Hello,

We put silicone seals into small electrical housings, and today the beads are laid by hand. We need an enclosed, floor-standing gantry machine that dispenses silicone, with two tables and three valves. One table is loaded while the other is glued, and three parts get their beads at once. We expect to take about 120 machines a year. It is a middle-priced product: it has to pay for itself in small workshops, but it must also last.

The working strokes are 500 mm across, 300 mm front to back and 100 mm up and down. Speed is 800 mm/s in the horizontal directions and 200 mm/s vertically, and positions should repeat within 0.05 mm. Each table carries 8 kg of fixture and parts, up to 80 mm high. The vertical axis takes a tool load of 5 kg. The spacing from valve to valve must adjust from 70 to 90 mm.

The space is 1,000 mm wide, 950 mm deep and 1,800 mm high, with hoses and leads included and the doors shut. The tables should lie 750 to 900 mm above the floor. Two people move the machine between lines, so keep it under 160 kg. Once it is set down, a push of 200 N at the top must not tip it.

We have single-phase 220 V, with about 350 W for each machine, and air at 0.4 to 0.6 MPa. The silicone comes in 300 ml cartridges, 49 mm in diameter and 216 mm long, with an M15 x 1.5 spout. It is fed at up to 6 bar.

Silicone will drip on the tables and the deck, and it cures in the valves over a weekend. Cleaning must not cost us metal parts. The front stays open for loading. An emergency stop must take the torque off the axes and shut off the glue, and the valves must not drop. Operators teach the paths at the machine.

Regards

## Design

## What the strokes and loads ask for

I plan on ramps of 5 m/s² in X and Y, which reach 800 mm/s in 64 mm, and of 2 m/s² in Z. My mass estimates are 7 kg for the head with its valves, 2.8 kg of it on the Z slide, and 1.5 kg for a table with its saddle. With the brief's loads, X moves 12 kg, each Y moves 9.5 kg and Z lifts 7.8 kg.

Each horizontal stroke sets a length. A 92 mm carriage, 500 mm of travel and 16 mm at each end for a buffer and its gap put the columns 624 mm apart. The same sum with 300 mm gives a Y base of 424 mm. The tables stand 320 mm apart, centre to centre. At full stroke the valve group can still move 90 mm outward from the middle of either table.

## Who moves front to back, and other choices

| Choice | Taken | Rejected | Why it loses |
|---|---|---|---|
| Front-to-back motion | Each table moves: 9.5 kg x 5 = 48 N | The gantry moves | With 11 kg of beam, columns, rails and motor it needs 23 x 5 = 115 N, over the 90 N a drive gives when running, and it passes over the loader's hands |
| X and Y drive | Belt, 60 mm a turn: 800 rpm | Screw of 10 mm lead | 4,800 rpm, too fast for a stepper |
| Z drive | Screw of 10 mm lead: 76 N needs 0.12 N m to hold | The same belt drive | 76 N x 9.55 mm = 0.73 N m, held all day |
| Deck, 15 mm thick | Aluminium, 21 kg | Steel, 61 kg | The machine would weigh about 180 kg |
| Cartridges | On a rack behind the hood | On the head | Three with their retainers weigh about 2.5 kg, half the tool load |

## Axes: what they need and what they get

| Axis | Needs | Gets |
|---|---|---|
| X | 12 x 5 = 60 N, plus friction | 90 N running: 0.86 N m at the pulley from a 2 N m motor |
| Y1, Y2 | 48 N, plus friction | The same drive |
| Z | 7.8 x (9.8 + 2) = 92 N | 300 N running: 0.53 N m at 90 % efficiency, from a 1.2 N m motor |

The pulley sits directly on the motor shaft, with the belt 14.5 mm from the motor's face. At 50 N a run an overhung shaft would carry 100 N x 14.5 mm = 1.45 N m, and 1.5 N m is allowed. That is the load at rest, and thrust changes it. With the carriage beside the pulley, 60 N drawn the long way round the idler slackens the short run. The same 60 N drawn by the short run would put nearly 160 N x 14.5 mm = 2.3 N m on it. So the shaft's end runs in a bearing of its own, 27 mm from the motor's face, in a support screwed into the belt's trough. That bearing takes 160 N x 14.5 / 27 = 86 N and leaves 74 N to the motor's front bearing; overhung, 1.5 N m / 14.5 mm = 103 N would be allowed at the belt. The support settles on the bearing before its screws are tightened, so it does not bend the shaft. Tooth grip and bearing life under these ramps must be tested.

X runs on two 15 mm rails with one block each. Counting only the beam's top and bottom walls (I = 1.5 million mm⁴), 118 N at mid-span bends it 0.006 mm. The columns are softer. They are 30 mm wide and stand 410 mm free below the beam. With both ends held, 60 N sways them about 0.02 mm sideways.

Each Y table rides on one 20 mm rail with two blocks, beside the belt's trough. A load of 80 N at the table's far edge acts 116 mm from the rail, which is 9.3 N m.

Z hangs its screw in a pair of angular-contact bearings. The screw can run back under load, so the motor has a brake that holds when the power is off.

## Keeping silicone out, and getting it out

A fixed cover lies over each Y rail. The saddle passes under both its edges, and two cheeks carry the table above it, 3 mm clear at the sides. Drips run off onto a stainless skin over the deck.

Each valve barrel has a PTFE liner, which is pushed out with the cured silicone in it. The barrel stays. Two pins on each valve holder ride in a slot of the valve bar. They keep the valve plumb while its spacing is set from 62 to 102 mm.

## Standing firm

The rear feet stand 20 mm behind the frame. I estimate the centre of mass 320 mm behind the cabinet's front. At 140 kg, a push from the front at 1,594 mm tips the machine at 1,373 N x 280 / 1,594, about 240 N. Feet set 72 mm inside the frame, as at the front, would give only about 160 N. A push from behind tips it over the front feet at about 215 N.

Four 80 kg castors hang 2.5 mm off the floor until the feet are screwed up.

## Pieces, materials and processes at 120 a year

| Pieces | Material | Process, and what it asks |
|---|---|---|
| Cabinet and hood frame | 6063-T6, 40 mm slotted profile | Sawn, drilled and tapped; the slots hold the panels |
| Beam, columns, Y bases | 6063-T6 | Own extrusions, about 300 m a year in three sections; rail seats, datum edges, holes and lead slots are machined |
| Deck; skin | 6061-T6; stainless 304 | Laser; the deck is then countersunk, reamed and tapped in a jig |
| Saddles, tables, carriage, Z plates and blocks, Y end plates, belt anchors and clamps, forks, shaft supports, tension blocks, sensor pad, valve bar, holders | 6061-T6 | Milled from two sides, edge holes in a jig |
| Panels, doors, console, housings | Steel DC01, 1.2 and 1.5 mm | Laser, folded and welded where needed, powder coated |
| Y covers; corner plates | Steel S235, 2 and 8 mm | Laser; covers folded, plates tapped |
| X cover, glue rack; gear plate | 5052-H32; galvanised DX51D | Laser; rack and gear plate folded |
| Windows | Acrylic, 5 mm | Laser; 2 mm of play in the slots |
| Flags, latch cams, thrust cap, chain shelf | Stainless 304 | Laser, folded where needed; cam tips ground |
| Barrels; height screws; idler axles and spacers | 6061-T6; brass C360; stainless 303 | Turned |
| Controller board | FR4 | Etched and populated |

Motors, drivers, guides, belts, ball screw, glue valves, cable chain, air gear, switches and pendant are bought.

## Cables, air and glue

Four closed-loop drivers, the supplies and the controller board sit on one plate on the cabinet's back wall. Cables rise through the hollow left column. A chain, 30 x 15 mm inside, takes four cables and three air tubes to the head. The three glue hoses, 13 mm thick each, do not fit in it. They leave through two openings in the rear panel and hang in loops, which give length as the head moves.

The stop button works a safety relay through two contacts. The relay drops the motor supply and the drivers' enables, shuts the valves, vents the glue air and sets the Z brake.

## Assembly and service

The cabinet is built first, then the wired gear plate, deck and skin. The Y modules and the gantry are built on the bench and lowered onto pins in the deck, so X stands square to Y without adjustment. Head, chain, valves, console and hood follow, and the doors come last.

To reach a Y belt, take off the table (four screws) and the cover (four more). To let a new belt on, also take off the belt clamp (two screws), the saddle (four), the shaft support (two) and the idler's fork (two, and the tension screw). The gantry and the modules are screwed from inside the cabinet.

## Check against the brief

| Target | Verdict |
|---|---|
| Strokes 500 x 300 x 100 mm | Met: X and Y by the sums above; Z has 132 mm between its buffers, less the 30 mm nut holder and two gaps of 1 mm |
| 800 and 200 mm/s | Motor torque at speed to be tested |
| Repeat within 0.05 mm | To be tested; one encoder count is 60 / 4,000 = 0.015 mm |
| 8 kg on a table, 5 kg on Z | Rated thrust is enough; belt grip and stiffness to be tested |
| Parts 80 mm high | Met: raised needles clear the table by 101 mm |
| Valve spacing 70 to 90 mm | Met: 62 to 102 mm |
| 1,000 x 950 x 1,800 mm | Met: about 915 x 830 x 1,594 mm with hoses and pendant lead |
| Table height 750 to 900 mm | Met: 828 mm |
| Under 160 kg | 140 kg estimated; to be weighed |
| 200 N push | To be tested; about 240 N from the front, 215 N from behind |
| 220 V, about 350 W | Power to be tested; the two supplies can deliver 410 W together, so the cycle's average decides |
| Air 0.4 to 0.6 MPa, glue at 6 bar | Valves, regulators and retainers are rated for it; hose fittings to be tested. The glue gets no more pressure than the air supply has |
| 300 ml cartridges | Met: the retainers are 50 mm in bore and 230 mm deep, with outlets threaded M15 x 1.5 |
| Cleaning without loss of metal parts | Met for the barrels; nipples, valves and needles have no liner, so their cleaning is to be tested |
| Emergency stop, valves held up | Circuit and brake to be tested |
| Open front; teaching at the machine | Missed: the hood has no front panel, and there is a pendant with screen and keypad, but safeguards for the hands are still missing |
| Drips | To be tested |
| Middle price | Not costed; parts and labour must be priced for 120 a year |
| Must last | Not shown: the life of belts, guides and ball screw must be worked out from the daily running hours, which the buyer has yet to give |

These weak spots stay open:
- X has one block on each rail. Any tilt is felt at the needle tips, up to 382 mm below the beam's centre, so tip stiffness must be measured.
- The columns sway while X accelerates, which may show at bead corners. If it does, the columns must be wider or the ramps gentler.
- The covers stop splashes and are not sealed, so the drip test must include a look at the rails and belts beneath.

One more stands in the way of release:
- The open front has no guard, and an axis at 800 mm/s is within reach. Before release, moving guards, interlocked with the axes, must shut off the head and the table being glued, so that the loader reaches only the table that stands still. Teaching needs slow axes and an enabling switch on the pendant. No speed limit for teaching is in the model yet, and it would not replace the switch.

Still to be worked out are the shape and travel of the guards, their switches, and a safety circuit that stops the axes when a guard opens and lets the enabling switch stand in for the guards in teaching only. The model has no guards, interlocks or enabling switch yet.

design.py (build123d, millimetres) builds the pieces and their assembly, and ends with product, the parts list, where each made piece names the folder of its shop programs. Part 1 of 5:

FILE: design.py
"""Floor-standing silicone dispensing robot: fixed gantry, two tables, three valves."""

import math
from collections import namedtuple
from functools import cache
from itertools import pairwise

from build123d import *


UP, DOWN, FRONT, BACK, LEFT, RIGHT = (0, 0, 1), (0, 0, -1), (0, -1, 0), (0, 1, 0), (-1, 0, 0), (1, 0, 0)
SIDES = (-1, 1)
CUT = Mode.SUBTRACT


def seats(way, points, along=None):
    """Places for holes and screws at these points, their z pointing out of the face."""
    return [Plane(origin=p, x_dir=along, z_dir=way).location for p in points]


def within(frames, places):
    return [frame * place for frame in frames for place in places]


def sunk(places, depth):
    return [place * Pos(0, 0, -depth) for place in places]


def both(half):
    return (-half, half)


# ---------------------------------------------------------------- standard sizes
PITCH = {3: 0.5, 4: 0.7, 5: 0.8, 6: 1, 8: 1.25, 10: 1, 12: 1.75}  # M10 is the fine thread of the glue fittings
CLEARANCE = {3: 3.4, 4: 4.5, 5: 5.5, 6: 6.6, 8: 9}
COUNTERBORE = {3: 6, 4: 8, 5: 10, 6: 11}
CLINCH = {3: (4.2, 6.3, 1.5), 4: (5.4, 7.9, 2), 5: (6.4, 8.7, 2)}  # self-clinching nut: hole, body, height
STANDOFF_D, STANDOFF = 4.2, 8  # self-clinching M3 standoff
DOWEL, DECK_DOWEL, GANTRY_DOWEL, REAMING = (3, 8), (6, 16), (5, 12), 0.2  # pins that locate the axes' parts, and the stock for the reamer
DIAMOND_PRESS, DIAMOND_PLAY = 0.012, 0.03  # a diamond pin: its p6 shank over size, its head under size
DIAMOND_LAND, DIAMOND_WAIST = 1 / 6, 0.7  # the lands and the width of its head, in diameters
DRILL_POINT = 0.3  # length of a 118 degree point, in diameters
LEAD_IN, INSIDE_R, SKIM, PRESS = 0.5, 3.5, 0.5, 0.02  # chamfer of a seat; milled inside corners; stock on extruded rail seats; interference
THIN, PANEL, COVER, BRACKET = 1, 1.2, 1.5, 2  # sheet gauges

# ---------------------------------------------------------------- frame: 40 x 40 profile, slot 8, core for M8
PROFILE, SLOT, LIP, SLOT_DEPTH, CORE = 40, 8.2, 4.3, 12.5, 6.8
HALF, T_NUT = PROFILE / 2, 10.5
KEY_HOLE, RAIL_THREAD, POST_THREAD = 6, 25, 15  # end screws are tightened through the posts
WIDTH, DEPTH, HOOD_DEPTH = 900, 580, 520
FRAME_BOTTOM, POST, MULLION, HOOD_POST = 109, 625, 425, 840
DECK_PLATE, DECK_FRONT = 15, -10
FRAME_TOP = FRAME_BOTTOM + POST
DECK = FRAME_TOP + DECK_PLATE + THIN
POST_X = WIDTH / 2 - HALF
CABINET_Y, HOOD_Y = (HALF, DEPTH - HALF), (DEPTH - HOOD_DEPTH + HALF, DEPTH - HALF)
REAR_Y, CABINET_MID, HOOD_MID = DEPTH - HALF, DEPTH / 2, DEPTH - HOOD_DEPTH / 2
CROSS, SIDE, HOOD_SIDE = WIDTH - 2 * PROFILE, DEPTH - 2 * PROFILE, HOOD_DEPTH - 2 * PROFILE
LOW_Z, TOP_Z, SILL_Z, EAVE_Z = FRAME_BOTTOM + HALF, FRAME_TOP - HALF, DECK + HALF, DECK + HOOD_POST - HALF
LINTEL_Z = LOW_Z + MULLION + PROFILE
CABINET_Z, HOOD_Z, DOOR_Z = (LOW_Z + TOP_Z) / 2, (SILL_Z + EAVE_Z) / 2, (LOW_Z + LINTEL_Z) / 2
CABINET_OPENING, HOOD_OPENING = POST - 2 * PROFILE, HOOD_POST - 2 * PROFILE
BEARER_X, BEARER_SCREW_Y = 260, (150, 430)
GUSSET, GUSSET_WALL, GUSSET_HOLE = 40, 6, 24
SILL_SCREW_X, SILL_SCREW_Y = 220, 160
PANEL_ENTRY, SILL_ENTRY, PAN_ENTRY, PAN_DEPTH, GASKET_BACK = SLOT_DEPTH, SLOT_DEPTH - 6, 4, 7.6, 2  # how far panels reach into the slots
PAN_DROP = (SLOT - PAN_DEPTH) / 2  # floor and roof lie on the slots' lower lips, with room above for bends and powder
WINDOW, CLIP_PITCH, GASKET_SQUEEZE = 5, 310, 0.5
WINDOW_PLAY, SETTING_BLOCK, SETTING_Y = 2, (8, 40, 8), 100  # a pane stands on rubber, clear of the sill's screws; foam pads centre it and let it swell
TUBE_CLIP_X, TUBE_CLIP_Z = -395, (875, 1170)  # screws in the rear panel
OPENING_D, OPENING_X, OPENING_Z = 156, 189, 1391
TRIM, TRIM_LIP = 1, 2  # wall and grip of the trim on edges that hoses and cables rub on
CAP = 4

CORNER_PLATE, CORNER_T = (215, 130), 8
CORNER_SCREWS = [(HALF, HALF), (180, HALF), (HALF, 110)]
FOOT_AT, FOOT_D, CASTOR_AT = (47, 72), 72, (150, 90)
REAR_FOOT_AT, REAR_CASTOR_AT, OUTRIGGER = (47, -20), (150, 55), 40
WHEEL_D, WHEEL_W, WHEEL_Z, TRAIL, STEM = 75, 26, 40, 28, 25
PLATE_BOTTOM = FRAME_BOTTOM - CORNER_T

DECK_POST_SCREWS = seats(UP, [(s * POST_X, y, 0) for s in SIDES for y in CABINET_Y])
DECK_BEARER_SCREWS = seats(UP, [(s * BEARER_X, y, 0) for s in SIDES for y in BEARER_SCREW_Y], BACK)
SILL_SCREWS = seats(UP, [(s * POST_X, HOOD_MID + y, 0) for s in SIDES for y in both(SILL_SCREW_Y)] + [(x, REAR_Y, 0) for x in both(SILL_SCREW_X)])
SKIN_SCREWS = seats(UP, [(0, 5, 0)])

# ---------------------------------------------------------------- doors
DOOR_GAP, DOOR_DEPTH = 2, 12
DOOR_W, DOOR_H = CROSS / 2 - HALF - 2 * DOOR_GAP, MULLION - 2 * DOOR_GAP
DOOR_X = CROSS / 2 - DOOR_GAP - DOOR_W / 2
HINGE_X, HINGE_Z, HINGE_LEAF, HINGE_H, HINGE_T = CROSS / 2 - DOOR_GAP / 2, 156, 30, 48, 5
HINGE_HOLE = (POST_X - HINGE_X, 13)
LATCH_X, LATCH_SIZE, LATCH_T, LATCH_BODY, LATCH_SCREW = 65, (32, 88), 7, (24, 56), 36
SPINDLE_Z, SPINDLE, CAM_Y, CAM_T, CAM_REACH = 16, 8, HALF - SLOT / 2, 4, 54
CAM_RAMP, CAM_RAMP_ANGLE = 2.5, 20  # the lead-in that draws the door shut
DOOR_STOP_Z = 530

# ---------------------------------------------------------------- console
CONSOLE = [(DECK_FRONT, DECK), (-28, DECK), (-58, DECK - 36), (-58, DECK - 56), (-38, DECK - 70), (-38, DECK - 146), (0, DECK - 146)]
CONSOLE_SCREW_Z = (636, 672)
BUTTON_D, STOP_D, ROCKER, DSUB = 19, 22, (28, 22), (19, 11)  # panel cut-outs of 19 and 22 mm buttons, a KCD4 rocker and a D-sub 9
DSUB_SCREWS, BUTTON_TAIL, STOP_TAIL = 25, 30, 36
START_X, BUTTON_PITCH, SWITCH_X, FASCIA_Z = 195, 57, 320, 636
SLOPE = Plane(origin=(0, (CONSOLE[1][0] + CONSOLE[2][0]) / 2, (CONSOLE[1][1] + CONSOLE[2][1]) / 2), x_dir=RIGHT,
              z_dir=(0, CONSOLE[2][1] - CONSOLE[1][1], CONSOLE[1][0] - CONSOLE[2][0])).location
FASCIA = Plane(origin=(0, CONSOLE[4][0], FASCIA_Z), x_dir=RIGHT, z_dir=FRONT).location
START_BUTTONS = [SLOPE * Pos(s * START_X, 0) for s in SIDES]
METAL_BUTTONS = [SLOPE * Pos(START_X + k * BUTTON_PITCH, 0) for k in (1, 3)] + [FASCIA * Pos(START_X + k * BUTTON_PITCH, 0) for k in (0, 1)]
STOP_AT, ROCKER_AT, SOCKET_AT = SLOPE * Pos(START_X + 2 * BUTTON_PITCH, 0), FASCIA * Pos(SWITCH_X, 0), FASCIA * Pos(-SWITCH_X, 0)
PLUG_SCREWS, PLUG_LENGTH, JACK_POST = [Pos(x, 0) for x in both(DSUB_SCREWS / 2)], 38, 5
PENDANT, PENDANT_AT = (70, 210, 26), Pos(-334, 170, DECK) * Rot(0, 0, -22)

# ---------------------------------------------------------------- profile-rail guides
Guide = namedtuple("Guide", "rail_w rail_h sink screw block_w height length gap across along thread")
HG15 = Guide(15, 15, 5.3, 4, 34, 28, 61, 4.3, 26, 26, 5)
EG15 = Guide(15, 12.5, 5.3, 4, 34, 24, 40, 4.5, 26, 0, 6)
EG20 = Guide(20, 15.5, 8.5, 5, 42, 28, 50, 6, 32, 0, 7)
RAIL_PITCH, RAIL_END, SHOULDER = 60, 6, 3  # least distance of a hole from the end; height of the datum edge that a rail or block is pushed against


def rail_holes(length):
    count = int((length - 2 * RAIL_END) // RAIL_PITCH) + 1
    return [Pos((k - (count - 1) / 2) * RAIL_PITCH, 0) for k in range(count)]


def block_holes(guide):
    return [Pos(x, y, guide.height) for x in sorted(set(both(guide.along / 2))) for y in both(guide.across / 2)]


# ---------------------------------------------------------------- belt drive of X, Y1 and Y2
# A drive's own frame: the motor's face at z = 0, its shaft along z, the idler along x, the clamped run at +y.
MOTOR, MOTOR_PILOT, MOTOR_HOLES, MOTOR_FLANGE, SHAFT, SHAFT_FLAT = 57, 38.1, 47.14, 5, 8, 3.5  # NEMA 23
MOTOR_LENGTH, ENCODER, SHAFT_LENGTH, SOCKET_REACH = 76, 20, 30, 28
MOTOR_SCREWS = seats(DOWN, [(x, y, 0) for x in both(MOTOR_HOLES / 2) for y in both(MOTOR_HOLES / 2)])
TEETH, BELT_PITCH, BELT_WIDTH, BELT_BACK, PULLEY_R, ROOT_R = 20, 3, 15, 1.3, 9.17, 8  # HTD 3M
DEGREES_PER_MM = 360 / (TEETH * BELT_PITCH)
# The belt runs in a trough, close to the motor's bearing. It is tensioned to 50 N a run, and a bearing at the shaft's end takes about half of its pull.
FLOOR, TROUGH, TROUGH_FLOOR, BELT_Z, FLANGE_D, PULLEY_HALF = 8, 17, 5, 14.5, 23, 9
ANCHOR, ANCHOR_TEETH, ANCHOR_BACK, ANCHOR_BOTTOM, ANCHOR_PITCH = 25, 8, -3, 6.5, 14  # the belt is endless, so every tooth pulls both ways: 25 N each at the peak
CLAMP_FACE, CLAMP_LAND, CLAMP_SCREW_Z, BELT_SQUEEZE, KEY_WAY = 14.5, (22.5, 34), 25.5, 0.2, 6.6
ANCHOR_SCREWS = [Pos(x, (ANCHOR_BACK + ROOT_R) / 2) for x in both(ANCHOR_PITCH / 2)]
CLAMP_SCREWS = seats(BACK, [(x, CLAMP_FACE, CLAMP_SCREW_Z) for x in both(ANCHOR_PITCH / 2)])
IDLER_BEARING, SPACER, AXLE, AXLE_HEAD, IDLER_END = (6, 13, 5, 8), 3, 5.99, 2, 29  # 686: bore, outside, width, inner ring; the axle slides through it
AXLE_SEAT = 5.96  # H7 in the fork, for the h6 axle: 0.01 to 0.03 tight
RING_Z = (BELT_Z - SPACER / 2 - IDLER_BEARING[2], BELT_Z + SPACER / 2)
BELT_WAY = 3  # between the idler's flange and the fork: the endless belt, 2.4 thick, slips on through it
FORK, FORK_W, FORK_ARM = (-8, FLANGE_D / 2 + BELT_WAY, 19.5), 17, (RING_Z[1] + IDLER_BEARING[2] + SPACER, 32)  # tip, throat and back, from the axle
GUIDED, FORK_FOOT, TAKE_UP = TROUGH - 0.2, 10.5, 2  # the fork's foot slides in the trough, either way from where it stands
FORK_SCREWS = [Pos(14.5, y, FORK_FOOT) for y in both(12)]
SHAFT_BEARING, SHAFT_RING_Z = (8, 16, 5, 10), 24.5  # 688, on the end of the motor's shaft
SUPPORT, SUPPORT_SEAT = (-27, 10), 30  # back and tip of the bearing's support, from the shaft; the top of its bore
SUPPORT_SCREWS = [Pos(-23, y, FORK_FOOT) for y in both(13.5)]
TENSIONER, TENSIONER_TOP, SPANNER = (FORK[2] + TAKE_UP, IDLER_END), 20.5, (3.5, 17)  # its faces, from the axle; room round the screw's head
TENSIONER_SCREWS = [Pos(sum(TENSIONER) / 2, y) for y in both(12.5)]
TENSION_SCREW = seats(RIGHT, [(TENSIONER[1] - SPANNER[0], 0, BELT_Z)])
Buffer = namedtuple("Buffer", "size thread stud")
BUFFER, Z_BUFFER = Buffer(15, 4, 4), Buffer(8, 3, 3.5)
SENSOR_W, SENSOR_H, SENSOR_FOOT, SENSOR_END = 12, 18, 4, 19
SENSOR_SCREWS = [Pos(x, 0) for x in (7.5, 14.5)]
FLAG_W, FLAG_H, FLAG_FOOT, FLAG_PITCH, FLAG_LEAD = 14, 12, 11, 7, 3.5  # the last: how far the sensor stands beyond the middle of the flag at home
FLAG_SCREWS = seats(DOWN, [(x, 7, 0) for x in both(FLAG_PITCH / 2)])

# ---------------------------------------------------------------- Y modules: origin at the front end of the base, on the deck
STATION_X, Y_FRONT, Y_LENGTH, Y_TRAVEL = 160, 22, 424, 300
Y_WIDTH, Y_WALL_TOP, Y_HEIGHT, Y_END = 96, 39, 60, 8
Y_WALL, Y_SEAT, LEDGE, LEDGE_TOP = 3.5, 12, 35, 17.5
Y_RAIL_X, Y_RAIL, Y_BELT_X, Y_CENTRES, Y_BLOCK_PITCH = -21, 420, LEDGE - TROUGH, Y_LENGTH - 2 * IDLER_END, 52
Y_COVER = [(56, 49.5), (53, Y_HEIGHT), (-53, Y_HEIGHT), (-56, 49.5)]  # leaves less than a finger's 12 to the base's walls
Y_NECK, Y_NECK_R, Y_NOTCH, Y_END_SCREW = 38, 12, (64, 4), (40, 14)
Y_SHELF = (84, 7, 6)  # behind each end plate, for the cover
Y_HOME, Y_NOW = (Y_LENGTH - Y_TRAVEL) / 2, 92  # middle of the saddle
SADDLE, SADDLE_T, CHEEK = (138, 92), 8, 10
SADDLE_Z, TABLE_Z = Y_SEAT + EG20.height, 68
TABLE, TABLE_T, TABLE_GRID, TABLE_PITCH = (190, 125), 10, (5, 4), (38, 32)
MODULES = [Pos(s * STATION_X, Y_FRONT, DECK) for s in SIDES]
SADDLES = [module * Pos(0, Y_NOW) for module in MODULES]
Y_DRIVE = Pos(Y_BELT_X, IDLER_END + Y_CENTRES) * Rot(0, 0, -90)
Y_RAIL_AT = Pos(Y_RAIL_X, Y_LENGTH / 2, Y_SEAT) * Rot(0, 0, 90)
Y_BLOCKS = [Pos(Y_RAIL_X, y, Y_SEAT) * Rot(0, 0, 90) for y in both(Y_BLOCK_PITCH / 2)]
Y_ANCHOR = Pos(Y_BELT_X, 0) * Rot(0, 0, -90)
Y_FLAG = Pos(38, FLAG_W / 2 - SADDLE[1] / 2, SADDLE_Z) * Rot(0, 0, 90)
Y_SENSOR = Pos(0, Y_HOME - FLAG_LEAD, LEDGE_TOP - SADDLE_Z) * Y_FLAG
Y_SENSOR_HOLE, BUSH_HOLE, BUSH_FLANGE = Y_SENSOR * Pos(SENSOR_END + 11, 0), 9, 12
Y_FOOT_SCREWS = seats(DOWN, [(x, y, 0) for x in both(Y_END_SCREW[0]) for y in (90, 330)])
Y_DOWELS = seats(UP, [(s * Y_END_SCREW[0], Y_LENGTH / 2 + s * 80, 0) for s in SIDES])
Y_DOWEL_SEAT = (DECK_DOWEL[0], DECK_DOWEL[1] - THIN)  # the deck's skin lies between the two halves
Y_END_SCREWS = seats(FRONT, [(x, 0, Y_END_SCREW[1]) for x in both(Y_END_SCREW[0])])
Y_ENDS = [Pos(), Pos(0, Y_LENGTH) * Rot(0, 0, 180)]
Y_COVER_SCREWS = seats(UP, [(x, Y_SHELF[1] / 2, Y_HEIGHT) for x in both(36)])
Y_BUFFERS = seats(BACK, [(x, 0, SADDLE_Z + SADDLE_T / 2) for x in both(15)])  # at each end, the one beside the guide blocks is fitted; it meets the saddle
TABLE_DOWELS = seats(UP, [(x, 0, TABLE_Z) for x in both((SADDLE[0] - CHEEK) / 2)])
TABLE_SCREWS = seats(UP, [(x, y, TABLE_Z + TABLE_T) for x in both((SADDLE[0] - CHEEK) / 2) for y in both(22)])

# ---------------------------------------------------------------- gantry: the beam's frame has x along it, y up and z forward from its back
BEAM, BEAM_H, BEAM_Z, COLUMN_W, COLUMN_FRONT = 624, 102, 1211, 30, 335
COLUMN_D, COLUMN_WALL, COLUMN_PORT, PORT_BOSS, CABLE_WAY = 80, 4, 31, 14, (22, 48)
COLUMN_X, COLUMN_Y, BEAM_TOP = (BEAM + COLUMN_W) / 2, COLUMN_FRONT + COLUMN_D / 2, BEAM_Z + BEAM_H / 2
COLUMNS = [Pos(s * COLUMN_X, COLUMN_Y, DECK) for s in SIDES]
COLUMN_SCREWS = seats(DOWN, [(0, y, 0) for y in both(COLUMN_PORT)])
COLUMN_DOWELS = [seats(UP, [(10 * s, y, 0) for y in both(COLUMN_PORT)]) for s in SIDES]  # they set X square to Y
COLUMN_DOWEL_SEAT, DECK_COLUMN_DOWELS = (GANTRY_DOWEL[0], GANTRY_DOWEL[1] - THIN), [column * pin for column, pins in zip(COLUMNS, COLUMN_DOWELS) for pin in pins]
BEAM_AT = Plane(origin=(0, COLUMN_FRONT + COLUMN_D, BEAM_Z), x_dir=RIGHT, z_dir=FRONT).location
BEAM_WALL, RECESS, X_SEAT, X_RAIL_Y, X_RAIL, X_CENTRES = 4, 20, 39, 28.5, 578, 567
PORT_Y, PORT_Z, PORT_R, BEAM_DOWEL_Z = 43, (9.5, 30), 6, 20
BEAM_PORTS = [(y, z) for y in both(PORT_Y) for z in PORT_Z]
BEAM_DOWELS = [seats((s, 0, 0), [(s * BEAM / 2, y, BEAM_DOWEL_Z) for y in both(PORT_Y)]) for s in SIDES]
X_COVER_H, X_COVER_SCREWS = 77, seats(UP, [(x, y, COLUMN_D) for x in both(336) for y in both(15)])
X_TRAVEL, X_NOW = 500, -164
CARRIAGE, CARRIAGE_T, PAD, PAD_TOP = (92, 92), 10, (25, 7), 85
CARRIAGE_Z = X_SEAT + HG15.height
CARRIAGE_AT = BEAM_AT * Pos(X_NOW, 0)
X_DRIVE = Pos(BEAM / 2 - IDLER_END - X_CENTRES, 0)
X_RAILS = [Pos(0, y, X_SEAT) for y in both(X_RAIL_Y)]
X_FLAG, SENSOR_PAD = Pos(FLAG_W / 2 - CARRIAGE[0] / 2, -X_RAIL_Y, CARRIAGE_Z) * Rot(0, 0, 180), 6
X_SENSOR = Pos(-X_TRAVEL / 2 - FLAG_LEAD, 0, X_SEAT - CARRIAGE_Z) * X_FLAG
X_BUFFERS = [seats((-s, 0, 0), [(s * BEAM / 2, 0, CARRIAGE_Z + (CARRIAGE_T - SHOULDER) / 2)])[0] for s in SIDES]
PAD_SCREWS = [(x, y) for x in (-41, 32) for y in both((CARRIAGE[1] - PAD[1]) / 2)]
PAD_DOWELS = [Pos(x, PAD_SCREWS[0][1], PAD_TOP) for x in (-32, 40)]
CASE_X, CASE_Y, CASE_LIP, CASE_DEPTH = (-358, -238), (-45, 124), 20, 106
CASE_SCREWS = seats(DOWN, [(x, y, 0) for x in (-300, -262) for y in both(34.5)])
CASE_COVER_SCREWS = [seats((s, 0, 0), [(x, y, -12)])[0] for s, x in zip(SIDES, CASE_X) for y in (CASE_Y[0] + 20, CASE_Y[1] - 20)]
CASE_WINDOW, CASE_WINDOW_AT = (22, 17), Pos(-COLUMN_X, BEAM_H / 2 + 15.5)  # for the motor's cables
CABLE_HOOD, CABLE_HOOD_SCREWS = (78, 28), seats(LEFT, [(-COLUMN_W / 2, y, BEAM_TOP - DECK - 12) for y in (-19, -5)])

# ---------------------------------------------------------------- cable chain 15 x 30, radius 38
LINK, LINK_H, LINK_W, LINK_INSIDE, LINK_TURN, LINK_PIN = 25, 20, 42, (30, 15), 36, 6
CHAIN_START, CHAIN_Y, CHAIN_END = -226, 366, 36
LYING, HINGED, LINKS = 13, 11, 26  # links on the beam; links that never leave it; all links
LINK_STOP = 38.4  # the turn at which two links meet
CHAIN_SCREWS = [Pos(x, 0, -LINK_INSIDE[1] / 2) for x in (-30, -19)]


def chain_turns(shift):
    """The angle at the pin before each link, with the head moved by shift. The bend, five links on an arc, rolls half as far."""
    lying, part = divmod(LYING + shift / (2 * LINK), 1)
    chord = Vector(2 * part - 1, 1 / math.tan(math.radians(LINK_TURN / 2)))  # in links
    turn = math.degrees(math.acos((math.sqrt(5 + 4 * chord.length) - 1) / 4))
    first = math.degrees(math.atan2(chord.Y, chord.X)) - 2 * turn
    return [round(angle, 4) for angle in [0] * int(lying) + [first, *[turn] * 4, 180 - first - 4 * turn] + [0] * LINKS][:LINKS]


CHAIN = [Pos(CHAIN_START, CHAIN_Y, BEAM_TOP + LINK_H / 2)]  # the frame of each link, and last of the moving end
for turn in chain_turns(0):
    CHAIN[-1] = CHAIN[-1] * Rot(0, -turn, 0)
    CHAIN.append(CHAIN[-1] * Pos(LINK, 0, 0))
MOVING_END = Pos(CHAIN[-1].position)

# ---------------------------------------------------------------- head: origin on the back of the Z base, near its lower end
HEAD = Pos(X_NOW, COLUMN_FRONT + COLUMN_D - PAD_TOP, 1076)
Z_TRAVEL, Z_LEAD, Z_WIDTH, Z_BOTTOM, Z_BASE, Z_BASE_T = 100, 10, 100, -10, 184, 10
HOUSING_BOTTOM, HOUSING_SEAM, HOUSING_TOP, Z_PLATE_FRONT, Z_PLATE_BACK, Z_PLATE_T = 29, 195, 295, -60, 3, 8
Z_PLATE_TOP = Z_BASE + Z_PLATE_T
NEST_PLAY = 0.5  # each side of the motor plate in its cover, and of that in the housing, for bends and powder
Z_COVER_W = Z_WIDTH - 2 * NEST_PLAY
Z_PLATE_W = Z_COVER_W - 2 * (COVER + NEST_PLAY)
SCREW_AXIS, Z_RAIL_X, Z_RAIL, Z_BLOCK_Z = Pos(14, -26), -26, Z_BASE - Z_BOTTOM, (116, 157)
Z_RAIL_AT = Plane(origin=(Z_RAIL_X, -Z_BASE_T, (Z_BOTTOM + Z_BASE) / 2), x_dir=UP, z_dir=FRONT).location
Z_RAIL_PINS = seats(FRONT, [(Z_RAIL_X + (EG15.rail_w + DOWEL[0]) / 2, -Z_BASE_T, Z_RAIL_AT.position.Z + z) for z in both(75)])  # the rail is pushed against them
Z_BLOCKS = [Z_RAIL_AT * Pos(z - Z_RAIL_AT.position.Z, 0) for z in Z_BLOCK_Z]
Z_MOTOR = SCREW_AXIS * Plane(origin=(0, 0, Z_PLATE_TOP), x_dir=FRONT, z_dir=DOWN).location
Z_MOTOR_LENGTH, BRAKE, Z_ENCODER, Z_SHAFT_LENGTH = 56, 30, 14, 21
THRUST_BEARING, FOOT_BEARING = (8, 22, 7, 13.5), (6, 19, 6, 10.2)  # 708 A and 626
BALL_SCREW, THRUST_Z, COUPLING, COUPLING_SCREW_Z = 12, 140.5, (159.5, 184.5), (164.5, 178)
THRUST_TOP = THRUST_Z + 2 * THRUST_BEARING[2]
NIP, FLOAT, K5 = 0.3, 0.5, 0.006  # the thrust pair stands proud for its cap to clamp; the lower bearing slides in its bore and is tight on the screw
BLOCK_X, BLOCK_FRONT, THRUST_BOTTOM, FOOT_T = (-8, 42.5), -41, 138, 10
NUT_D, NUT_Z, NUT_FLANGE, NUT_FLANGE_T, HOLDER_Z = 24, (97, 123), (40, 26), 8, (99, 129)
NUT_BORE = NUT_D + 0.5  # the nut centres itself on the screw before its flange is tightened
NUT_SCREWS = [SCREW_AXIS * Rot(0, 0, a) * Pos(16, 0, NUT_Z[1]) for a in (30, 150, 210, 330)]
CAP_SCREWS = [SCREW_AXIS * Pos(x, y, THRUST_TOP) for x in both(10.5) for y in both(10.5)]
Z_BUFFERS = [seats(way, [(38.5, y, z) for y in (-20, -32)]) for way, z in ((UP, Z_BOTTOM), (DOWN, THRUST_BOTTOM))]  # on the foot, and under the thrust block; they meet the nut holder
Z_BASE_SCREWS = seats(FRONT, [(x, -Z_BASE_T, BEAM_Z - HEAD.position.Z + y) for x, y in PAD_SCREWS])
THRUST_SCREWS = seats(BACK, [(x, 0, THRUST_BOTTOM + 8) for x in (-2.5, 30.5)])
FOOT_SCREWS = seats(DOWN, [(x, -Z_BASE_T / 2, Z_BOTTOM - FOOT_T) for x in (0, 34)])
Z_PLATE_SCREWS = seats(UP, [(x, -Z_BASE_T / 2, Z_PLATE_TOP) for x in (-33, -1)])
THRUST_DOWELS = seats(FRONT, [(x, -Z_BASE_T, THRUST_BOTTOM + 4) for x in (6, 38)])
FOOT_DOWELS, Z_PLATE_DOWELS = seats(DOWN, [(x, -Z_BASE_T / 2, Z_BOTTOM) for x in (9, 25)]), seats(UP, [(x, -Z_BASE_T / 2, Z_BASE) for x in (-20, 22)])
SLIDE_X, SLIDE_Y, SLIDE_TOP = (-46, 43), (-50, -42), Z_BLOCK_Z[1] + EG15.length / 2
SLIDE_SEAT = -Z_BASE_T - EG15.height
SLIDE_SCREWS = sunk(within(Z_BLOCKS, block_holes(EG15)), SLIDE_Y[0] - SLIDE_SEAT)
HOLDER_SCREWS = seats(FRONT, [(x, SLIDE_Y[0], HOLDER_Z[0] + 8) for x in (-3, 31)])
Z_SENSOR = Plane(origin=(SLIDE_X[1] + THIN / 2, -Z_BASE_T, 163), x_dir=UP, z_dir=FRONT).location
Z_SENSOR_HOLE = (45.5, -12)
Z_FLAG_Z = Z_SENSOR.position.Z - FLAG_LEAD
Z_FLAG_SCREWS = seats(RIGHT, [(SLIDE_X[1], sum(SLIDE_Y) / 2, Z_FLAG_Z + z) for z in both(FLAG_PITCH / 2)])
HOUSING_FRONT_SCREWS = seats(FRONT, [(x, Z_PLATE_FRONT, Z_BASE + Z_PLATE_T / 2) for x in both(41)])
HOUSING_SIDE_SCREWS = [seats((s, 0, 0), [(s * Z_WIDTH / 2, -Z_BASE_T / 2, 50)])[0] for s in SIDES]
SHELF_SCREWS = seats(UP, [(-33, y, Z_PLATE_TOP) for y in (-20, -40)])

# ---------------------------------------------------------------- valves: origin on the barrel's axis, level with the middle of the bar
BAR, BAR_T, BAR_Z, BAR_SLOT = (246, 32), 10, 2, (52, 112)
VALVE_PITCH, HOLDER_REACH, HOLDER_W, HOLDER_T, RING_D, SLIT = 88, 40, 54, 12, 34, 3
VALVES = [HEAD * Pos(k * VALVE_PITCH, SLIDE_Y[0] - BAR_T - HOLDER_REACH, BAR_Z) for k in (-1, 0, 1)]
BAR_SCREWS = seats(FRONT, [(x, SLIDE_Y[0], BAR_Z) for x in both(34)])
BAR_DOWELS = seats(FRONT, [(x, SLIDE_Y[0], BAR_Z) for x in both(20)])
HOLDER_PIN, PIN_PITCH, PIN_PLAY = (6, 12), 20, 0.03  # two pins of each holder ride in a slot of the bar and keep the valve plumb
HOLDER_PINS = seats(BACK, [(x, HOLDER_REACH, 0) for x in both(PIN_PITCH / 2)])
BARREL_D, BARREL_Z, BARREL_FLANGE, FLANGE_T, BARREL_BORE, PORT = 23, (-92, 42), 41, 3, 9, 8  # the bore takes a liner
KNOB_D, KNOB, KNOB_STEM, KNOB_ANGLES = 16, 25, 18, (90, 155)
KNOB_SEATS = [Rot(0, 0, a) * Pos(21, 0) for a in KNOB_ANGLES]
PINCH_SCREW = seats(FRONT, [(21, -9, 0)])
VALVE_W, VALVE_Z, TIP, NEEDLE, PASSAGE = 38, (66, 100), 19, 38, 4  # at the end of Z the needles stand 1 above the tables
SPOOL_D, SPOOL_STROKE, SPOOL_Z, AIR_PORT_Y = 8, 5, sum(VALVE_Z) / 2, 22
FILTER_TOP, FILTER_INLET, FITTING = 140, 32, 48
FITTING_AT = Pos(FILTER_INLET, 0, FILTER_TOP)
FITTING_END = FITTING_AT * Pos(0, 0, 14) * Rot(0, 15, 0) * Pos(0, 0, FITTING - 14)
HOSE_TAIL, ELBOW = 10, (VALVE_W / 2 + 7, AIR_PORT_Y, SPOOL_Z + 22)

# ---------------------------------------------------------------- control gear and glue supply
GEAR_PLATE, GEAR_STAND, GEAR_LIP = (570, 400), 20, 25
GEAR = Plane(origin=(-60, REAR_Y - PANEL / 2 - GEAR_STAND, 400), x_dir=RIGHT, z_dir=FRONT).location
GEAR_SCREWS = [Pos(s * (GEAR_PLATE[0] / 2 + 14), y, BRACKET - GEAR_STAND) for s in SIDES for y in both(170)]
DRIVER, DRIVERS = (34, 118, 76), [Pos(-235 + 55 * k, 115) for k in range(4)]  # X, Z, Y1, Y2
DRIVER_SCREWS, DRIVER_PLUGS = [Pos(0, y) for y in both(54)], {"signal": 36, "encoder": 12, "motor": -12, "power": -36}
SUPPLY, SUPPLY_AT, SUPPLY_SCREWS = (215, 115, 30), Pos(-150, -110), [Pos(x, y) for x in both(113.5) for y in both(40)]
SHUNT, SHUNT_AT, SHUNT_SCREWS = (100, 60, 30), Pos(-150, 0), [Pos(x, 0) for x in both(56)]
DIN_AT, DIN_RAIL, DIN_SCREWS = Pos(130, -110), 290, [Pos(x, 0) for x in both(137)]
DIN_GEAR = {"Terminals": (-100, 56, 58, 44), "Control supply": (-46, 40, 90, 100), "Safety relay": (3, 45, 99, 114), "Contactor": (54, 45, 76, 86), "Breaker": (102, 36, 82, 72)}  # place, width, height, depth
MANIFOLD_AT, MANIFOLD, MANIFOLD_INLET, MANIFOLD_SCREWS = Pos(220, 115), (112, 44, 20), 44, [Pos(x, 0) for x in both(50)]
SOLENOID_X = [22 * (k - 1.5) for k in range(4)]  # the three valves, and the air on the glue
EARTH_AT, EARTH_LUG, LUG_REACH, STUD_FLANGE = Pos(-5, -175), 1.5, 13, 0.8
EARTH_BAR_AT, EARTH_BAR, EARTH_WAYS, WAY_PITCH = Pos(150, -180), (132, 10, 10), 12, 9
EARTH_BAR_SCREWS = [Pos(x, 0) for x in both(EARTH_BAR[0] / 2 - 6)]
DECK_EARTH = seats(DOWN, [(300, 474, -DECK_PLATE)], LEFT)
PLATE_NUTS = (within(DRIVERS, DRIVER_SCREWS) + within([SUPPLY_AT], SUPPLY_SCREWS) + within([SHUNT_AT], SHUNT_SCREWS) + within([DIN_AT], DIN_SCREWS)
              + within([MANIFOLD_AT], MANIFOLD_SCREWS) + within([EARTH_BAR_AT], EARTH_BAR_SCREWS) + [EARTH_AT])
MAINS_LEADS, CONSOLE_EARTH_X = both(7), 34  # from the middle of the rocker
CORD_GRIP_AT, CORD_GRIP_SCREW = Pos(SWITCH_X, HALF, LINTEL_Z + HALF), Pos(-22, 0, 4)
BOARD, BOARD_T, BOARD_CORNER, BOARD_AT = (160, 100), 1.6, 3, Pos(60, 115)
BOARD_SCREWS = [Pos(x, y) for x in both(BOARD[0] / 2 - 5) for y in both(BOARD[1] / 2 - 5)]
BOARD_PLUGS = {**{name: (-59.5 + 19 * k, 43) for k, name in enumerate(["pendant", "start 1", "start 2", "safe", "pause", "purge", "home"])},
               **{f"driver {name}": (-73, 19.5 * (1.5 - k)) for k, name in enumerate(["X", "Z", "Y1", "Y2"])},
               **{name: (73, 26 - 13 * k) for k, name in enumerate(["solenoid 1", "solenoid 2", "solenoid 3", "solenoid 4", "fan"])},
               **{name: (-57 + 16 * k, -43) for k, name in enumerate(["sensor X", "sensor Z", "sensor Y1", "sensor Y2", "brake", "Z release"])}, "supply": (54, -43)}
BACK_WALL = Plane(origin=(0, REAR_Y + PANEL / 2, CABINET_Z), x_dir=LEFT, z_dir=BACK).location  # seen from behind
FAN_AT, FAN, FAN_SCREWS = Pos(-340, 190), (80, 25), [Pos(x, y) for x in both(35.75) for y in both(35.75)]
INLET_AT, INLET = Pos(-345, 95), (28, 32, 55)  # IEC C14 with a fuse drawer; it lies above the air filter and its drain
TUBE, TUBE_CLIP_WALL, TUBE_CLIP_REACH = 6, 1.2, 11
AIR_UNIT_AT, GROMMETS, GROMMET_HOLE = Pos(-350, -110), [Pos(-275, -110), Pos(-TUBE_CLIP_X - TUBE_CLIP_REACH, 230)], 14
REGULATOR, REGULATOR_SCREWS = 40, seats(DOWN, [(x, 0, 0) for x in both(12)])
RACK_AT, RACK = Plane(origin=(0, DEPTH, 1000), x_dir=LEFT, z_dir=BACK).location, (120, 80)
RACK_SCREWS = [Pos(x, y) * Rot(0, 0, 90) for x in both(POST_X) for y in both(25)]
CARTRIDGE, SPOUT = (49, 216), (15, 15)  # 300 ml cartridge with an M15 x 1.5 spout
RETAINER_X, RETAINER_D, RETAINER_FLOOR, RETAINER_TOP, RETAINER_NECK = (270, -140, -250), 56, 6, 236, (30, 14)
LID, LID_THREAD, AIR_COUPLING, OUTLET = 8, 14, 28, (20, 45)
GLUE_REGULATOR_AT, GLUE_PORT_Z = Pos(40, 0, BRACKET) * Rot(0, 0, 180), BRACKET + REGULATOR / 2 + 4
GLUE_AIR_HOLE = seats(BACK, [(120, RACK[0] / 2, GLUE_PORT_Z)])[0]
RETAINERS = [Pos(x, BRACKET - RACK[0] / 2, RACK[1] / 2) * Rot(-90, 0, 0) for x in RETAINER_X]  # each stands on the rack's lower flange, outlet down


# ================================================================ features
def block(x, y, z, mode=Mode.ADD):
    with Locations((sum(x) / 2, sum(y) / 2, sum(z) / 2)):
        Box(abs(x[1] - x[0]), abs(y[1] - y[0]), abs(z[1] - z[0]), mode=mode)


def rod(d, z, places=(Pos(),), mode=Mode.ADD):
    with Locations(*sunk(places, -sum(z) / 2)):
        Cylinder(d / 2, abs(z[1] - z[0]), mode=mode)


def prism(sketch, axis, span, mode=Mode.ADD):
    """Extrudes a sketch along an axis; it is drawn in y z, x z or x y."""
    plane = {"X": Plane.YZ.offset(span[0]), "Y": Plane.XZ.offset(-span[0]), "Z": Plane.XY.offset(span[0])}[axis]
    extrude(plane * sketch, amount=span[1] - span[0], dir={"X": RIGHT, "Y": BACK, "Z": UP}[axis], mode=mode)


def outline(points, radius=0):
    with BuildSketch() as sketch:
        Polygon(*points, align=None)
        if radius:
            fillet(sketch.vertices(), radius)
    return sketch.sketch


def milled(sketch, corners):
    """Rounds the inside corners at these points for the cutter."""
    with BuildSketch() as rounded:
        add(sketch)
        fillet([rounded.vertices().sort_by_distance(corner)[0] for corner in corners], INSIDE_R)
    return rounded.sketch


def oblong(x, y, radius=0):
    return outline([(x[0], y[0]), (x[1], y[0]), (x[1], y[1]), (x[0], y[1])], radius)


def centred(size, radius=0):
    return oblong(both(size[0] / 2), both(size[1] / 2), radius)


def hexagon(flats):
    with BuildSketch() as sketch:
        RegularPolygon(flats / 2, 6, major_radius=False)
    return sketch.sketch


def turned(points, mode=Mode.ADD):
    """Revolves a profile of (radius, z) about z."""
    revolve(Plane.XZ * outline(points), Axis.Z, mode=mode)


def offset_line(points, t):
    line = [Vector(p) for p in points]
    normals = [Vector(a.Y - b.Y, b.X - a.X).normalized() for a, b in pairwise(line)]
    return [p + (m + n) * (t / (1 + m.dot(n))) for p, m, n in zip(line, [normals[0], *normals], [*normals, normals[-1]])]


def folded(points, t):
    """The section of a folded sheet that lies left of the line, with inside radii of one thickness."""
    line, inner = [Vector(p) for p in points], offset_line(points, t)
    with BuildSketch() as sketch:
        Polygon(*line, *inner[::-1], align=None)
        for before, corner, after, other in zip(line, line[1:], line[2:], inner[1:]):
            convex = (corner - before).cross(after - corner).Z > 0
            fillet(sketch.vertices().sort_by_distance(corner)[0], 2 * t if convex else t)
            fillet(sketch.vertices().sort_by_distance(other)[0], t if convex else 2 * t)
    return sketch.sketch


def channel(span, base, height, t):
    """A folded U whose legs rise from the base; a negative height turns it over."""
    return folded([(span[0], base + height), (span[0], base), (span[1], base), (span[1], base + height)][::1 if height > 0 else -1], t)


def drill(places, d, depth):
    rod(d, (-depth, 0), places, CUT)


def clear(places, size, depth):
    drill(places, CLEARANCE[size], depth)


def tap(places, size, depth, blind=True):
    drill(places, size, depth)
    if blind:
        drill(places, round(size - PITCH[size], 1), depth + 2 * PITCH[size])


def counterbore(places, size, depth):
    clear(places, size, depth)
    drill(places, COUNTERBORE[size], size + 0.5)


def mouth(places, d, width=LEAD_IN):
    """A 45 degree lead-in or countersink round a hole."""
    with Locations(*sunk(places, width / 2)):
        Cone(d / 2, d / 2 + width, width, mode=CUT)


def countersink(places, size, depth):
    clear(places, size, depth)
    mouth(places, CLEARANCE[size], (2.24 * size - CLEARANCE[size]) / 2)


def ream(places, dowel=DOWEL, runout=0.5):
    """Blind holes for one half of a dowel pin; the drill goes a runout deeper than the reamer."""
    d, length = dowel
    core, drilled, chisel = d - REAMING, length / 2 + 0.1 + runout, 0.2
    point = DRILL_POINT * (core - chisel)
    drill(places, d, drilled - runout)
    drill(places, core, drilled)
    with Locations(*sunk(places, drilled + point / 2)):
        Cone(chisel / 2, core / 2, point, mode=CUT)
    mouth(places, d, 0.3)


def level(places, z):
    """The same places, on the upper face at height z."""
    return seats(UP, [(p.position.X, p.position.Y, z) for p in places])


def flipped(places):
    return [place * Rot(180, 0, 0) for place in places]


def seen_from(frame, places):
    return [frame.inverse() * place for place in places]


def motor_seat(drive, depth, thread):
    """NEMA 23 pilot bore and four M4 holes."""
    drill(flipped([drive]), MOTOR_PILOT, depth)
    mouth(flipped([drive]), MOTOR_PILOT)
    tap(within([drive], MOTOR_SCREWS), 4, thread, blind=thread < depth)


# ================================================================ frame
@cache
def profile_section():
    with BuildSketch() as section:
        RectangleRounded(PROFILE, PROFILE, 2)
        Circle(CORE / 2, mode=CUT)
        half = [(HALF + 1, SLOT / 2), (HALF - LIP, SLOT / 2), (HALF - LIP, 10), (HALF - SLOT_DEPTH + 4, 10), (HALF - SLOT_DEPTH, 6)]
        with PolarLocations(0, 4):
            Polygon(*[(x, -y) for x, y in half[::-1]], *half, align=None, mode=CUT)
        with GridLocations(30, 30, 2, 2):
            RectangleRounded(6, 6, 1, mode=CUT)
    return section.sketch


def profile_ends(way, length):
    return [seats(Vector(way) * s, [Vector(way) * (s * length / 2)])[0] for s in SIDES]


def profile_bar(axis, length, thread=RAIL_THREAD):
    prism(profile_section(), axis, both(length / 2))
    if thread:
        tap(profile_ends({"X": RIGHT, "Y": BACK, "Z": UP}[axis], length), 8, thread, blind=False)


def key_holes(length, extra=()):
    ends = both(length / 2 - HALF)
    return seats(RIGHT, [(HALF, 0, z) for z in (*ends, *extra)]) + seats(BACK, [(0, HALF, z) for z in ends])


POST_KEY_HOLES, HOOD_KEY_HOLES = key_holes(POST, [LINTEL_Z - CABINET_Z]), key_holes(HOOD_POST)
MULLION_KEY_HOLE = seats(UP, [(0, 0, HALF)])
REAR_SILL_HOLES = seats(UP, [(x, 0, HALF) for x in both(SILL_SCREW_X)])
SIDE_SILL_HOLES = seats(UP, [(0, y, HALF) for y in both(SILL_SCREW_Y)])


def make_cabinet_post():
    with BuildPart() as part:
        profile_bar("Z", POST, POST_THREAD)
        drill(POST_KEY_HOLES, KEY_HOLE, PROFILE)
    return part.part


def make_hood_post():
    with BuildPart() as part:
        profile_bar("Z", HOOD_POST, thread=0)
        drill(HOOD_KEY_HOLES, KEY_HOLE, PROFILE)
    return part.part


def make_cross_rail():
    with BuildPart() as part:
        profile_bar("X", CROSS)
    return part.part


def make_door_rail():
    with BuildPart() as part:
        profile_bar("X", CROSS)
        drill(MULLION_KEY_HOLE, KEY_HOLE, PROFILE)
    return part.part


def make_side_rail():
    with BuildPart() as part:
        profile_bar("Y", SIDE)
    return part.part


def make_bearer():
    with BuildPart() as part:
        profile_bar("Y", SIDE, thread=0)
    return part.part


def make_mullion():
    with BuildPart() as part:
        profile_bar("Z", MULLION)
    return part.part


def make_hood_rail():
    with BuildPart() as part:
        profile_bar("Y", HOOD_SIDE)
    return part.part


def make_side_sill():
    with BuildPart() as part:
        profile_bar("Y", HOOD_SIDE)
        clear(SIDE_SILL_HOLES, 6, PROFILE)
        drill(SIDE_SILL_HOLES, COUNTERBORE[6], LIP + 1)
    return part.part


def make_rear_sill():
    with BuildPart() as part:
        profile_bar("X", CROSS)
        clear(REAR_SILL_HOLES, 6, PROFILE)
        drill(REAR_SILL_HOLES, COUNTERBORE[6], LIP + 1)
    return part.part


def corner_plate(edge, foot, castor):
    length, depth = CORNER_PLATE
    prism(outline([*edge, (length, 0), (length, depth - 45), (length - 45, depth), (0, depth)], 3), "Z", both(CORNER_T / 2))
    clear(seats(UP, [(*p, CORNER_T / 2) for p in CORNER_SCREWS]), 8, CORNER_T)
    tap(seats(UP, [(*p, CORNER_T / 2) for p in (foot, castor)]), 12, CORNER_T, blind=False)


def make_corner_plate():
    with BuildPart() as part:
        corner_plate([(0, 0)], FOOT_AT, CASTOR_AT)
    return part.part


def make_rear_corner_plate():
    with BuildPart() as part:
        corner_plate([(0, -OUTRIGGER), (2 * REAR_FOOT_AT[0], -OUTRIGGER)], REAR_FOOT_AT, REAR_CASTOR_AT)
    return part.part


def slot_pan(depth):
    """A sheet whose folded edges fill the slots of four rails; its notched corners clear the posts."""
    prism(channel(both(CROSS / 2 + PAN_ENTRY), -PAN_DEPTH / 2, PAN_DEPTH, PANEL), "Y", both(depth / 2 - 0.3))
    prism(channel(both(depth / 2 + PAN_ENTRY), -PAN_DEPTH / 2, PAN_DEPTH, PANEL), "X", both(CROSS / 2 - 0.3))


def make_floor():
    with BuildPart() as part:
        slot_pan(SIDE)
    return part.part


def make_roof():
    with BuildPart() as part:
        slot_pan(HOOD_SIDE)
    return part.part


def panel_outline(width, height, bottom=PANEL_ENTRY, less=GASKET_BACK):
    return oblong(both(width / 2 + PANEL_ENTRY - less), (less - height / 2 - bottom, height / 2 + PANEL_ENTRY - less))


def make_side_panel():
    with BuildPart() as part:
        prism(panel_outline(SIDE, CABINET_OPENING), "Z", both(PANEL / 2))
        with BuildSketch(), Locations((0, -170)), GridLocations(90, 14, 2, 6):  # air inlet
            SlotOverall(70, 5)
        extrude(amount=PANEL, both=True, mode=CUT)
    return part.part


def make_back_panel():
    with BuildPart() as part:
        prism(panel_outline(CROSS, CABINET_OPENING), "Z", (-PANEL, 0))
        drill(level(seen_from(BACK_WALL, within([GEAR], GEAR_SCREWS)), 0), CLINCH[5][0], PANEL)
        clear(within([FAN_AT], FAN_SCREWS) + flipped(within([AIR_UNIT_AT], REGULATOR_SCREWS)), 4, PANEL)
        drill(GROMMETS, GROMMET_HOLE, PANEL)
        prism(INLET_AT * centred(INLET, 1), "Z", (-PANEL, 0), CUT)
        with BuildSketch():
            for y in range(-32, 33, 8):
                with Locations(FAN_AT * Pos(0, y)):
                    SlotOverall(2 * round(math.sqrt(38 ** 2 - y ** 2)), 5)
        extrude(amount=-PANEL, mode=CUT)
    return part.part


TUBE_CLIP_SCREWS = seats(UP, [(TUBE_CLIP_X, z - HOOD_Z, PANEL / 2) for z in TUBE_CLIP_Z])


def make_rear_panel():
    with BuildPart() as part:
        prism(panel_outline(CROSS, HOOD_OPENING, SILL_ENTRY), "Z", both(PANEL / 2))
        drill(seats(UP, [(x, OPENING_Z - HOOD_Z, PANEL / 2) for x in both(OPENING_X)]), OPENING_D + 2 * TRIM, PANEL)
        clear(TUBE_CLIP_SCREWS, 4, PANEL)
    return part.part


def make_window():
    with BuildPart() as part:
        prism(panel_outline(HOOD_SIDE, HOOD_OPENING, SLOT_DEPTH - SETTING_BLOCK[2] + WINDOW_PLAY, WINDOW_PLAY), "Z", both(WINDOW / 2))
    return part.part

def deck_sheet(t, bush):
    """Outline and openings that the deck and its skin share; the upper face is at z = 0."""
    prism(oblong(both(WIDTH / 2), (DECK_FRONT, DEPTH), 2), "Z", (-t, 0))
    for motor in level(within(MODULES, [Y_DRIVE]), 0):
        prism(motor * centred((MOTOR + 2, MOTOR + 2), 3), "Z", (-t, 0), CUT)
    prism(level(COLUMNS, 0)[0] * centred(CABLE_WAY, 4), "Z", (-t, 0), CUT)
    clear(level(within(MODULES, Y_FOOT_SCREWS), 0), 6, t)
    clear(level(within(COLUMNS, COLUMN_SCREWS), 0), 8, t)
    drill(level(within(MODULES, [Y_SENSOR_HOLE]), 0), bush, t)


def make_deck():
    with BuildPart() as part:
        deck_sheet(DECK_PLATE, BUSH_HOLE)
        countersink(DECK_POST_SCREWS + DECK_BEARER_SCREWS, 8, DECK_PLATE)
        tap(SILL_SCREWS, 6, DECK_PLATE, blind=False)
        tap(SKIN_SCREWS + DECK_EARTH, 4, 9)
        ream(level(within(MODULES, Y_DOWELS), 0), Y_DOWEL_SEAT, runout=0.1)
        ream(level(DECK_COLUMN_DOWELS, 0), COLUMN_DOWEL_SEAT, runout=0.1)
    return part.part


def make_deck_skin():
    with BuildPart() as part:
        deck_sheet(THIN, BUSH_FLANGE + 1)
        clear(SILL_SCREWS + level(within(MODULES, Y_DOWELS), 0), 6, THIN)
        clear(level(DECK_COLUMN_DOWELS, 0), 5, THIN)
        clear(SKIN_SCREWS, 4, THIN)
    return part.part


# ================================================================ doors and console
def make_door():
    """The right door, seen from the front with z toward the viewer; turned half round it is the left one."""
    latch = Pos(LATCH_X - DOOR_X, 0)
    with BuildPart() as part:
        prism(channel(both(DOOR_W / 2), 0, -DOOR_DEPTH, PANEL), "Y", both(DOOR_H / 2 - 3))
        prism(channel(both(DOOR_H / 2), 0, -DOOR_DEPTH, PANEL), "X", both(DOOR_W / 2 - 3))
        drill([Pos(HINGE_X - HINGE_HOLE[0] - DOOR_X, y + dy) for y in both(HINGE_Z) for dy in both(HINGE_HOLE[1])], CLINCH[5][0], PANEL)
        prism(latch * centred([size + 0.6 for size in LATCH_BODY], 2), "Z", (-PANEL, 0), CUT)
        clear([latch * Pos(0, y) for y in both(LATCH_SCREW)], 4, PANEL)
    return part.part


def make_latch_cam():
    ramp = CAM_RAMP / math.tan(math.radians(CAM_RAMP_ANGLE))
    with BuildPart() as part:
        with BuildSketch(), Locations((10 - (CAM_REACH + 10) / 2, 0)):
            SlotOverall(CAM_REACH + 10, 20)
        extrude(amount=CAM_T)
        prism(centred((SPINDLE + 0.2, SPINDLE + 0.2)), "Z", (0, CAM_T), CUT)
        prism(outline([(-CAM_REACH, CAM_T - CAM_RAMP), (ramp - CAM_REACH, CAM_T), (-CAM_REACH, CAM_T)]), "Y", both(10), CUT)
    return part.part


def make_console_shell():
    with BuildPart() as part:
        prism(folded(CONSOLE, COVER), "X", both(WIDTH / 2))
        drill(START_BUTTONS + METAL_BUTTONS, BUTTON_D + 0.2, COVER)
        drill([STOP_AT], STOP_D + 0.3, COVER)
        extrude(ROCKER_AT * centred(ROCKER), amount=-COVER, mode=CUT)
        extrude(SOCKET_AT * centred(DSUB, 2), amount=-COVER, mode=CUT)
        clear(within([SOCKET_AT], PLUG_SCREWS), 3, COVER)
    return part.part


def console_section(tongue=()):
    """What the shell encloses, notched for the deck."""
    inner = offset_line(CONSOLE, COVER)
    with BuildSketch() as section:
        Polygon(*inner, *tongue, (0, FRAME_TOP - 0.5), (DECK_FRONT, FRAME_TOP - 0.5), align=None)
        for k, radius in enumerate((COVER, COVER, COVER, 2 * COVER, COVER), start=1):
            fillet(section.vertices().sort_by_distance(inner[k])[0], radius)
    return section.sketch


def make_console_end():
    with BuildPart() as part:
        prism(console_section(), "X", both(COVER / 2))
    return part.part


def make_console_rib():
    low, high = CONSOLE_SCREW_Z[0] - 14, CONSOLE_SCREW_Z[1] + 14
    with BuildPart() as part:
        prism(console_section([(0, low), (HALF + 14, low), (HALF + 14, high), (0, high)]), "X", both(COVER / 2))
        clear(seats(RIGHT, [(COVER / 2, HALF, z) for z in CONSOLE_SCREW_Z]), 5, COVER)
    return part.part


# ================================================================ belt drive
def belt_anchor(top):
    block(both(ANCHOR / 2), (ANCHOR_BACK, ROOT_R), (ANCHOR_BOTTOM, top))
    with Locations((0, (ROOT_R + PULLEY_R) / 2, BELT_Z)), GridLocations(BELT_PITCH, 0, ANCHOR_TEETH, 1):
        Box(1, PULLEY_R - ROOT_R, BELT_WIDTH)
    tap(sunk(CLAMP_SCREWS, CLAMP_FACE - ROOT_R), 3, ROOT_R - ANCHOR_BACK, blind=False)
    tap(level(ANCHOR_SCREWS, top), 4, 9)


def make_x_anchor():
    with BuildPart() as part:
        belt_anchor(CARRIAGE_Z - SHOULDER)
    return part.part


def make_y_anchor():
    with BuildPart() as part:
        belt_anchor(SADDLE_Z)
    return part.part


def make_belt_clamp():
    with BuildPart() as part:  # its land bears on the anchor above the belt, and its lip squeezes the belt into the teeth
        block(both(ANCHOR / 2), (PULLEY_R + BELT_BACK - BELT_SQUEEZE, CLAMP_FACE), (ANCHOR_BOTTOM, CLAMP_LAND[1]))
        block(both(ANCHOR / 2), (ROOT_R, CLAMP_FACE), CLAMP_LAND)
        clear(CLAMP_SCREWS, 3, CLAMP_FACE - ROOT_R)
    return part.part


def key_ways(anchor, wall):
    """Holes in the wall beside the belt, through which the clamp's screws go in."""
    drill(within([anchor], sunk(CLAMP_SCREWS, CLAMP_FACE - wall)), KEY_WAY, wall - TROUGH)


def tensioner_seat(idler):
    tap(level(within([idler], FORK_SCREWS + TENSIONER_SCREWS), TROUGH_FLOOR), 3, TROUGH_FLOOR, blind=False)


def support_seat(drive):
    tap(level(within([drive], SUPPORT_SCREWS), TROUGH_FLOOR), 3, TROUGH_FLOOR, blind=False)


def fork_foot():
    right = [(FORK[0], FORK_W / 2), (0, FORK_W / 2), (GUIDED - FORK_W / 2, GUIDED), (FORK[2], GUIDED)]
    return outline([(x, -y) for x, y in right] + right[::-1])


def make_idler_fork():
    with BuildPart() as part:  # open below, for the endless belt; the axle hangs in its arm
        prism(fork_foot(), "Z", (TROUGH_FLOOR, FORK_FOOT))
        block((FORK[0], FORK[2]), both(FORK_W / 2), (FORK_FOOT, FORK_ARM[1]))
        rod(2 * FORK[1], (TROUGH_FLOOR, FORK_ARM[0]), mode=CUT)
        with BuildSketch(Plane.XY.offset(TROUGH_FLOOR)), Locations(*level(FORK_SCREWS, 0)):
            SlotCenterToCenter(2 * TAKE_UP, CLEARANCE[3])
        extrude(amount=FORK_FOOT - TROUGH_FLOOR, mode=CUT)
        rod(AXLE_SEAT, FORK_ARM, mode=CUT)
        mouth(seats(DOWN, [(0, 0, FORK_ARM[0])]), AXLE_SEAT)
        tap(seats(RIGHT, [(FORK[2], 0, BELT_Z)]), 4, FORK[2] - FORK[1] + 1, blind=False)
    return part.part


def make_tension_block():
    with BuildPart() as part:
        block(TENSIONER, both(GUIDED), (TROUGH_FLOOR, TENSIONER_TOP))
        block((TENSIONER[1] - SPANNER[0], TENSIONER[1]), both(SPANNER[1] / 2), (TROUGH_FLOOR, TENSIONER_TOP), CUT)
        clear(level(TENSIONER_SCREWS, TENSIONER_TOP), 3, TENSIONER_TOP - TROUGH_FLOOR)
        clear(TENSION_SCREW, 4, TENSIONER[1] - TENSIONER[0])
    return part.part


def make_shaft_support():
    with BuildPart() as part:  # open below, it is lowered over the pulley and slides onto the bearing
        block((SUPPORT[0], -SUPPORT[1]), both(GUIDED), (TROUGH_FLOOR, FORK_FOOT))
        block(SUPPORT, both(SUPPORT[1]), (FORK_FOOT, FORK_ARM[1]))
        rod(2 * FORK[1], (TROUGH_FLOOR, FORK_ARM[0]), mode=CUT)
        rod(SHAFT_BEARING[1], (FORK_ARM[0], SUPPORT_SEAT), mode=CUT)
        rod(SHAFT_BEARING[1] - 3, FORK_ARM, mode=CUT)
        mouth(seats(DOWN, [(0, 0, FORK_ARM[0])]), SHAFT_BEARING[1])
        clear(SUPPORT_SCREWS, 3, FORK_FOOT - TROUGH_FLOOR)
    return part.part


def axle_profile():
    r, head, top = AXLE / 2, IDLER_BEARING[3] / 2, FORK_ARM[1]
    return [(r - LEAD_IN, top), (r, top - LEAD_IN), (r, RING_Z[0]), (head, RING_Z[0]), (head, RING_Z[0] - AXLE_HEAD)]


def make_idler_axle():
    with BuildPart() as part:  # pressed into the fork until its head holds the inner rings and spacers
        turned([(0, FORK_ARM[1]), *axle_profile(), (0, RING_Z[0] - AXLE_HEAD)])
    return part.part


def make_idler_spacer():
    with BuildPart() as part:  # one between the inner rings, one above them
        rod(IDLER_BEARING[3], (0, SPACER))
        rod(IDLER_BEARING[0] + 0.1, (0, SPACER), mode=CUT)
    return part.part


def make_flag():
    with BuildPart() as part:
        prism(folded([(FLAG_FOOT, 0), (-THIN / 2, 0), (-THIN / 2, -FLAG_H)], THIN), "X", both(FLAG_W / 2))
        clear(sunk(FLAG_SCREWS, -THIN), 3, THIN)
    return part.part
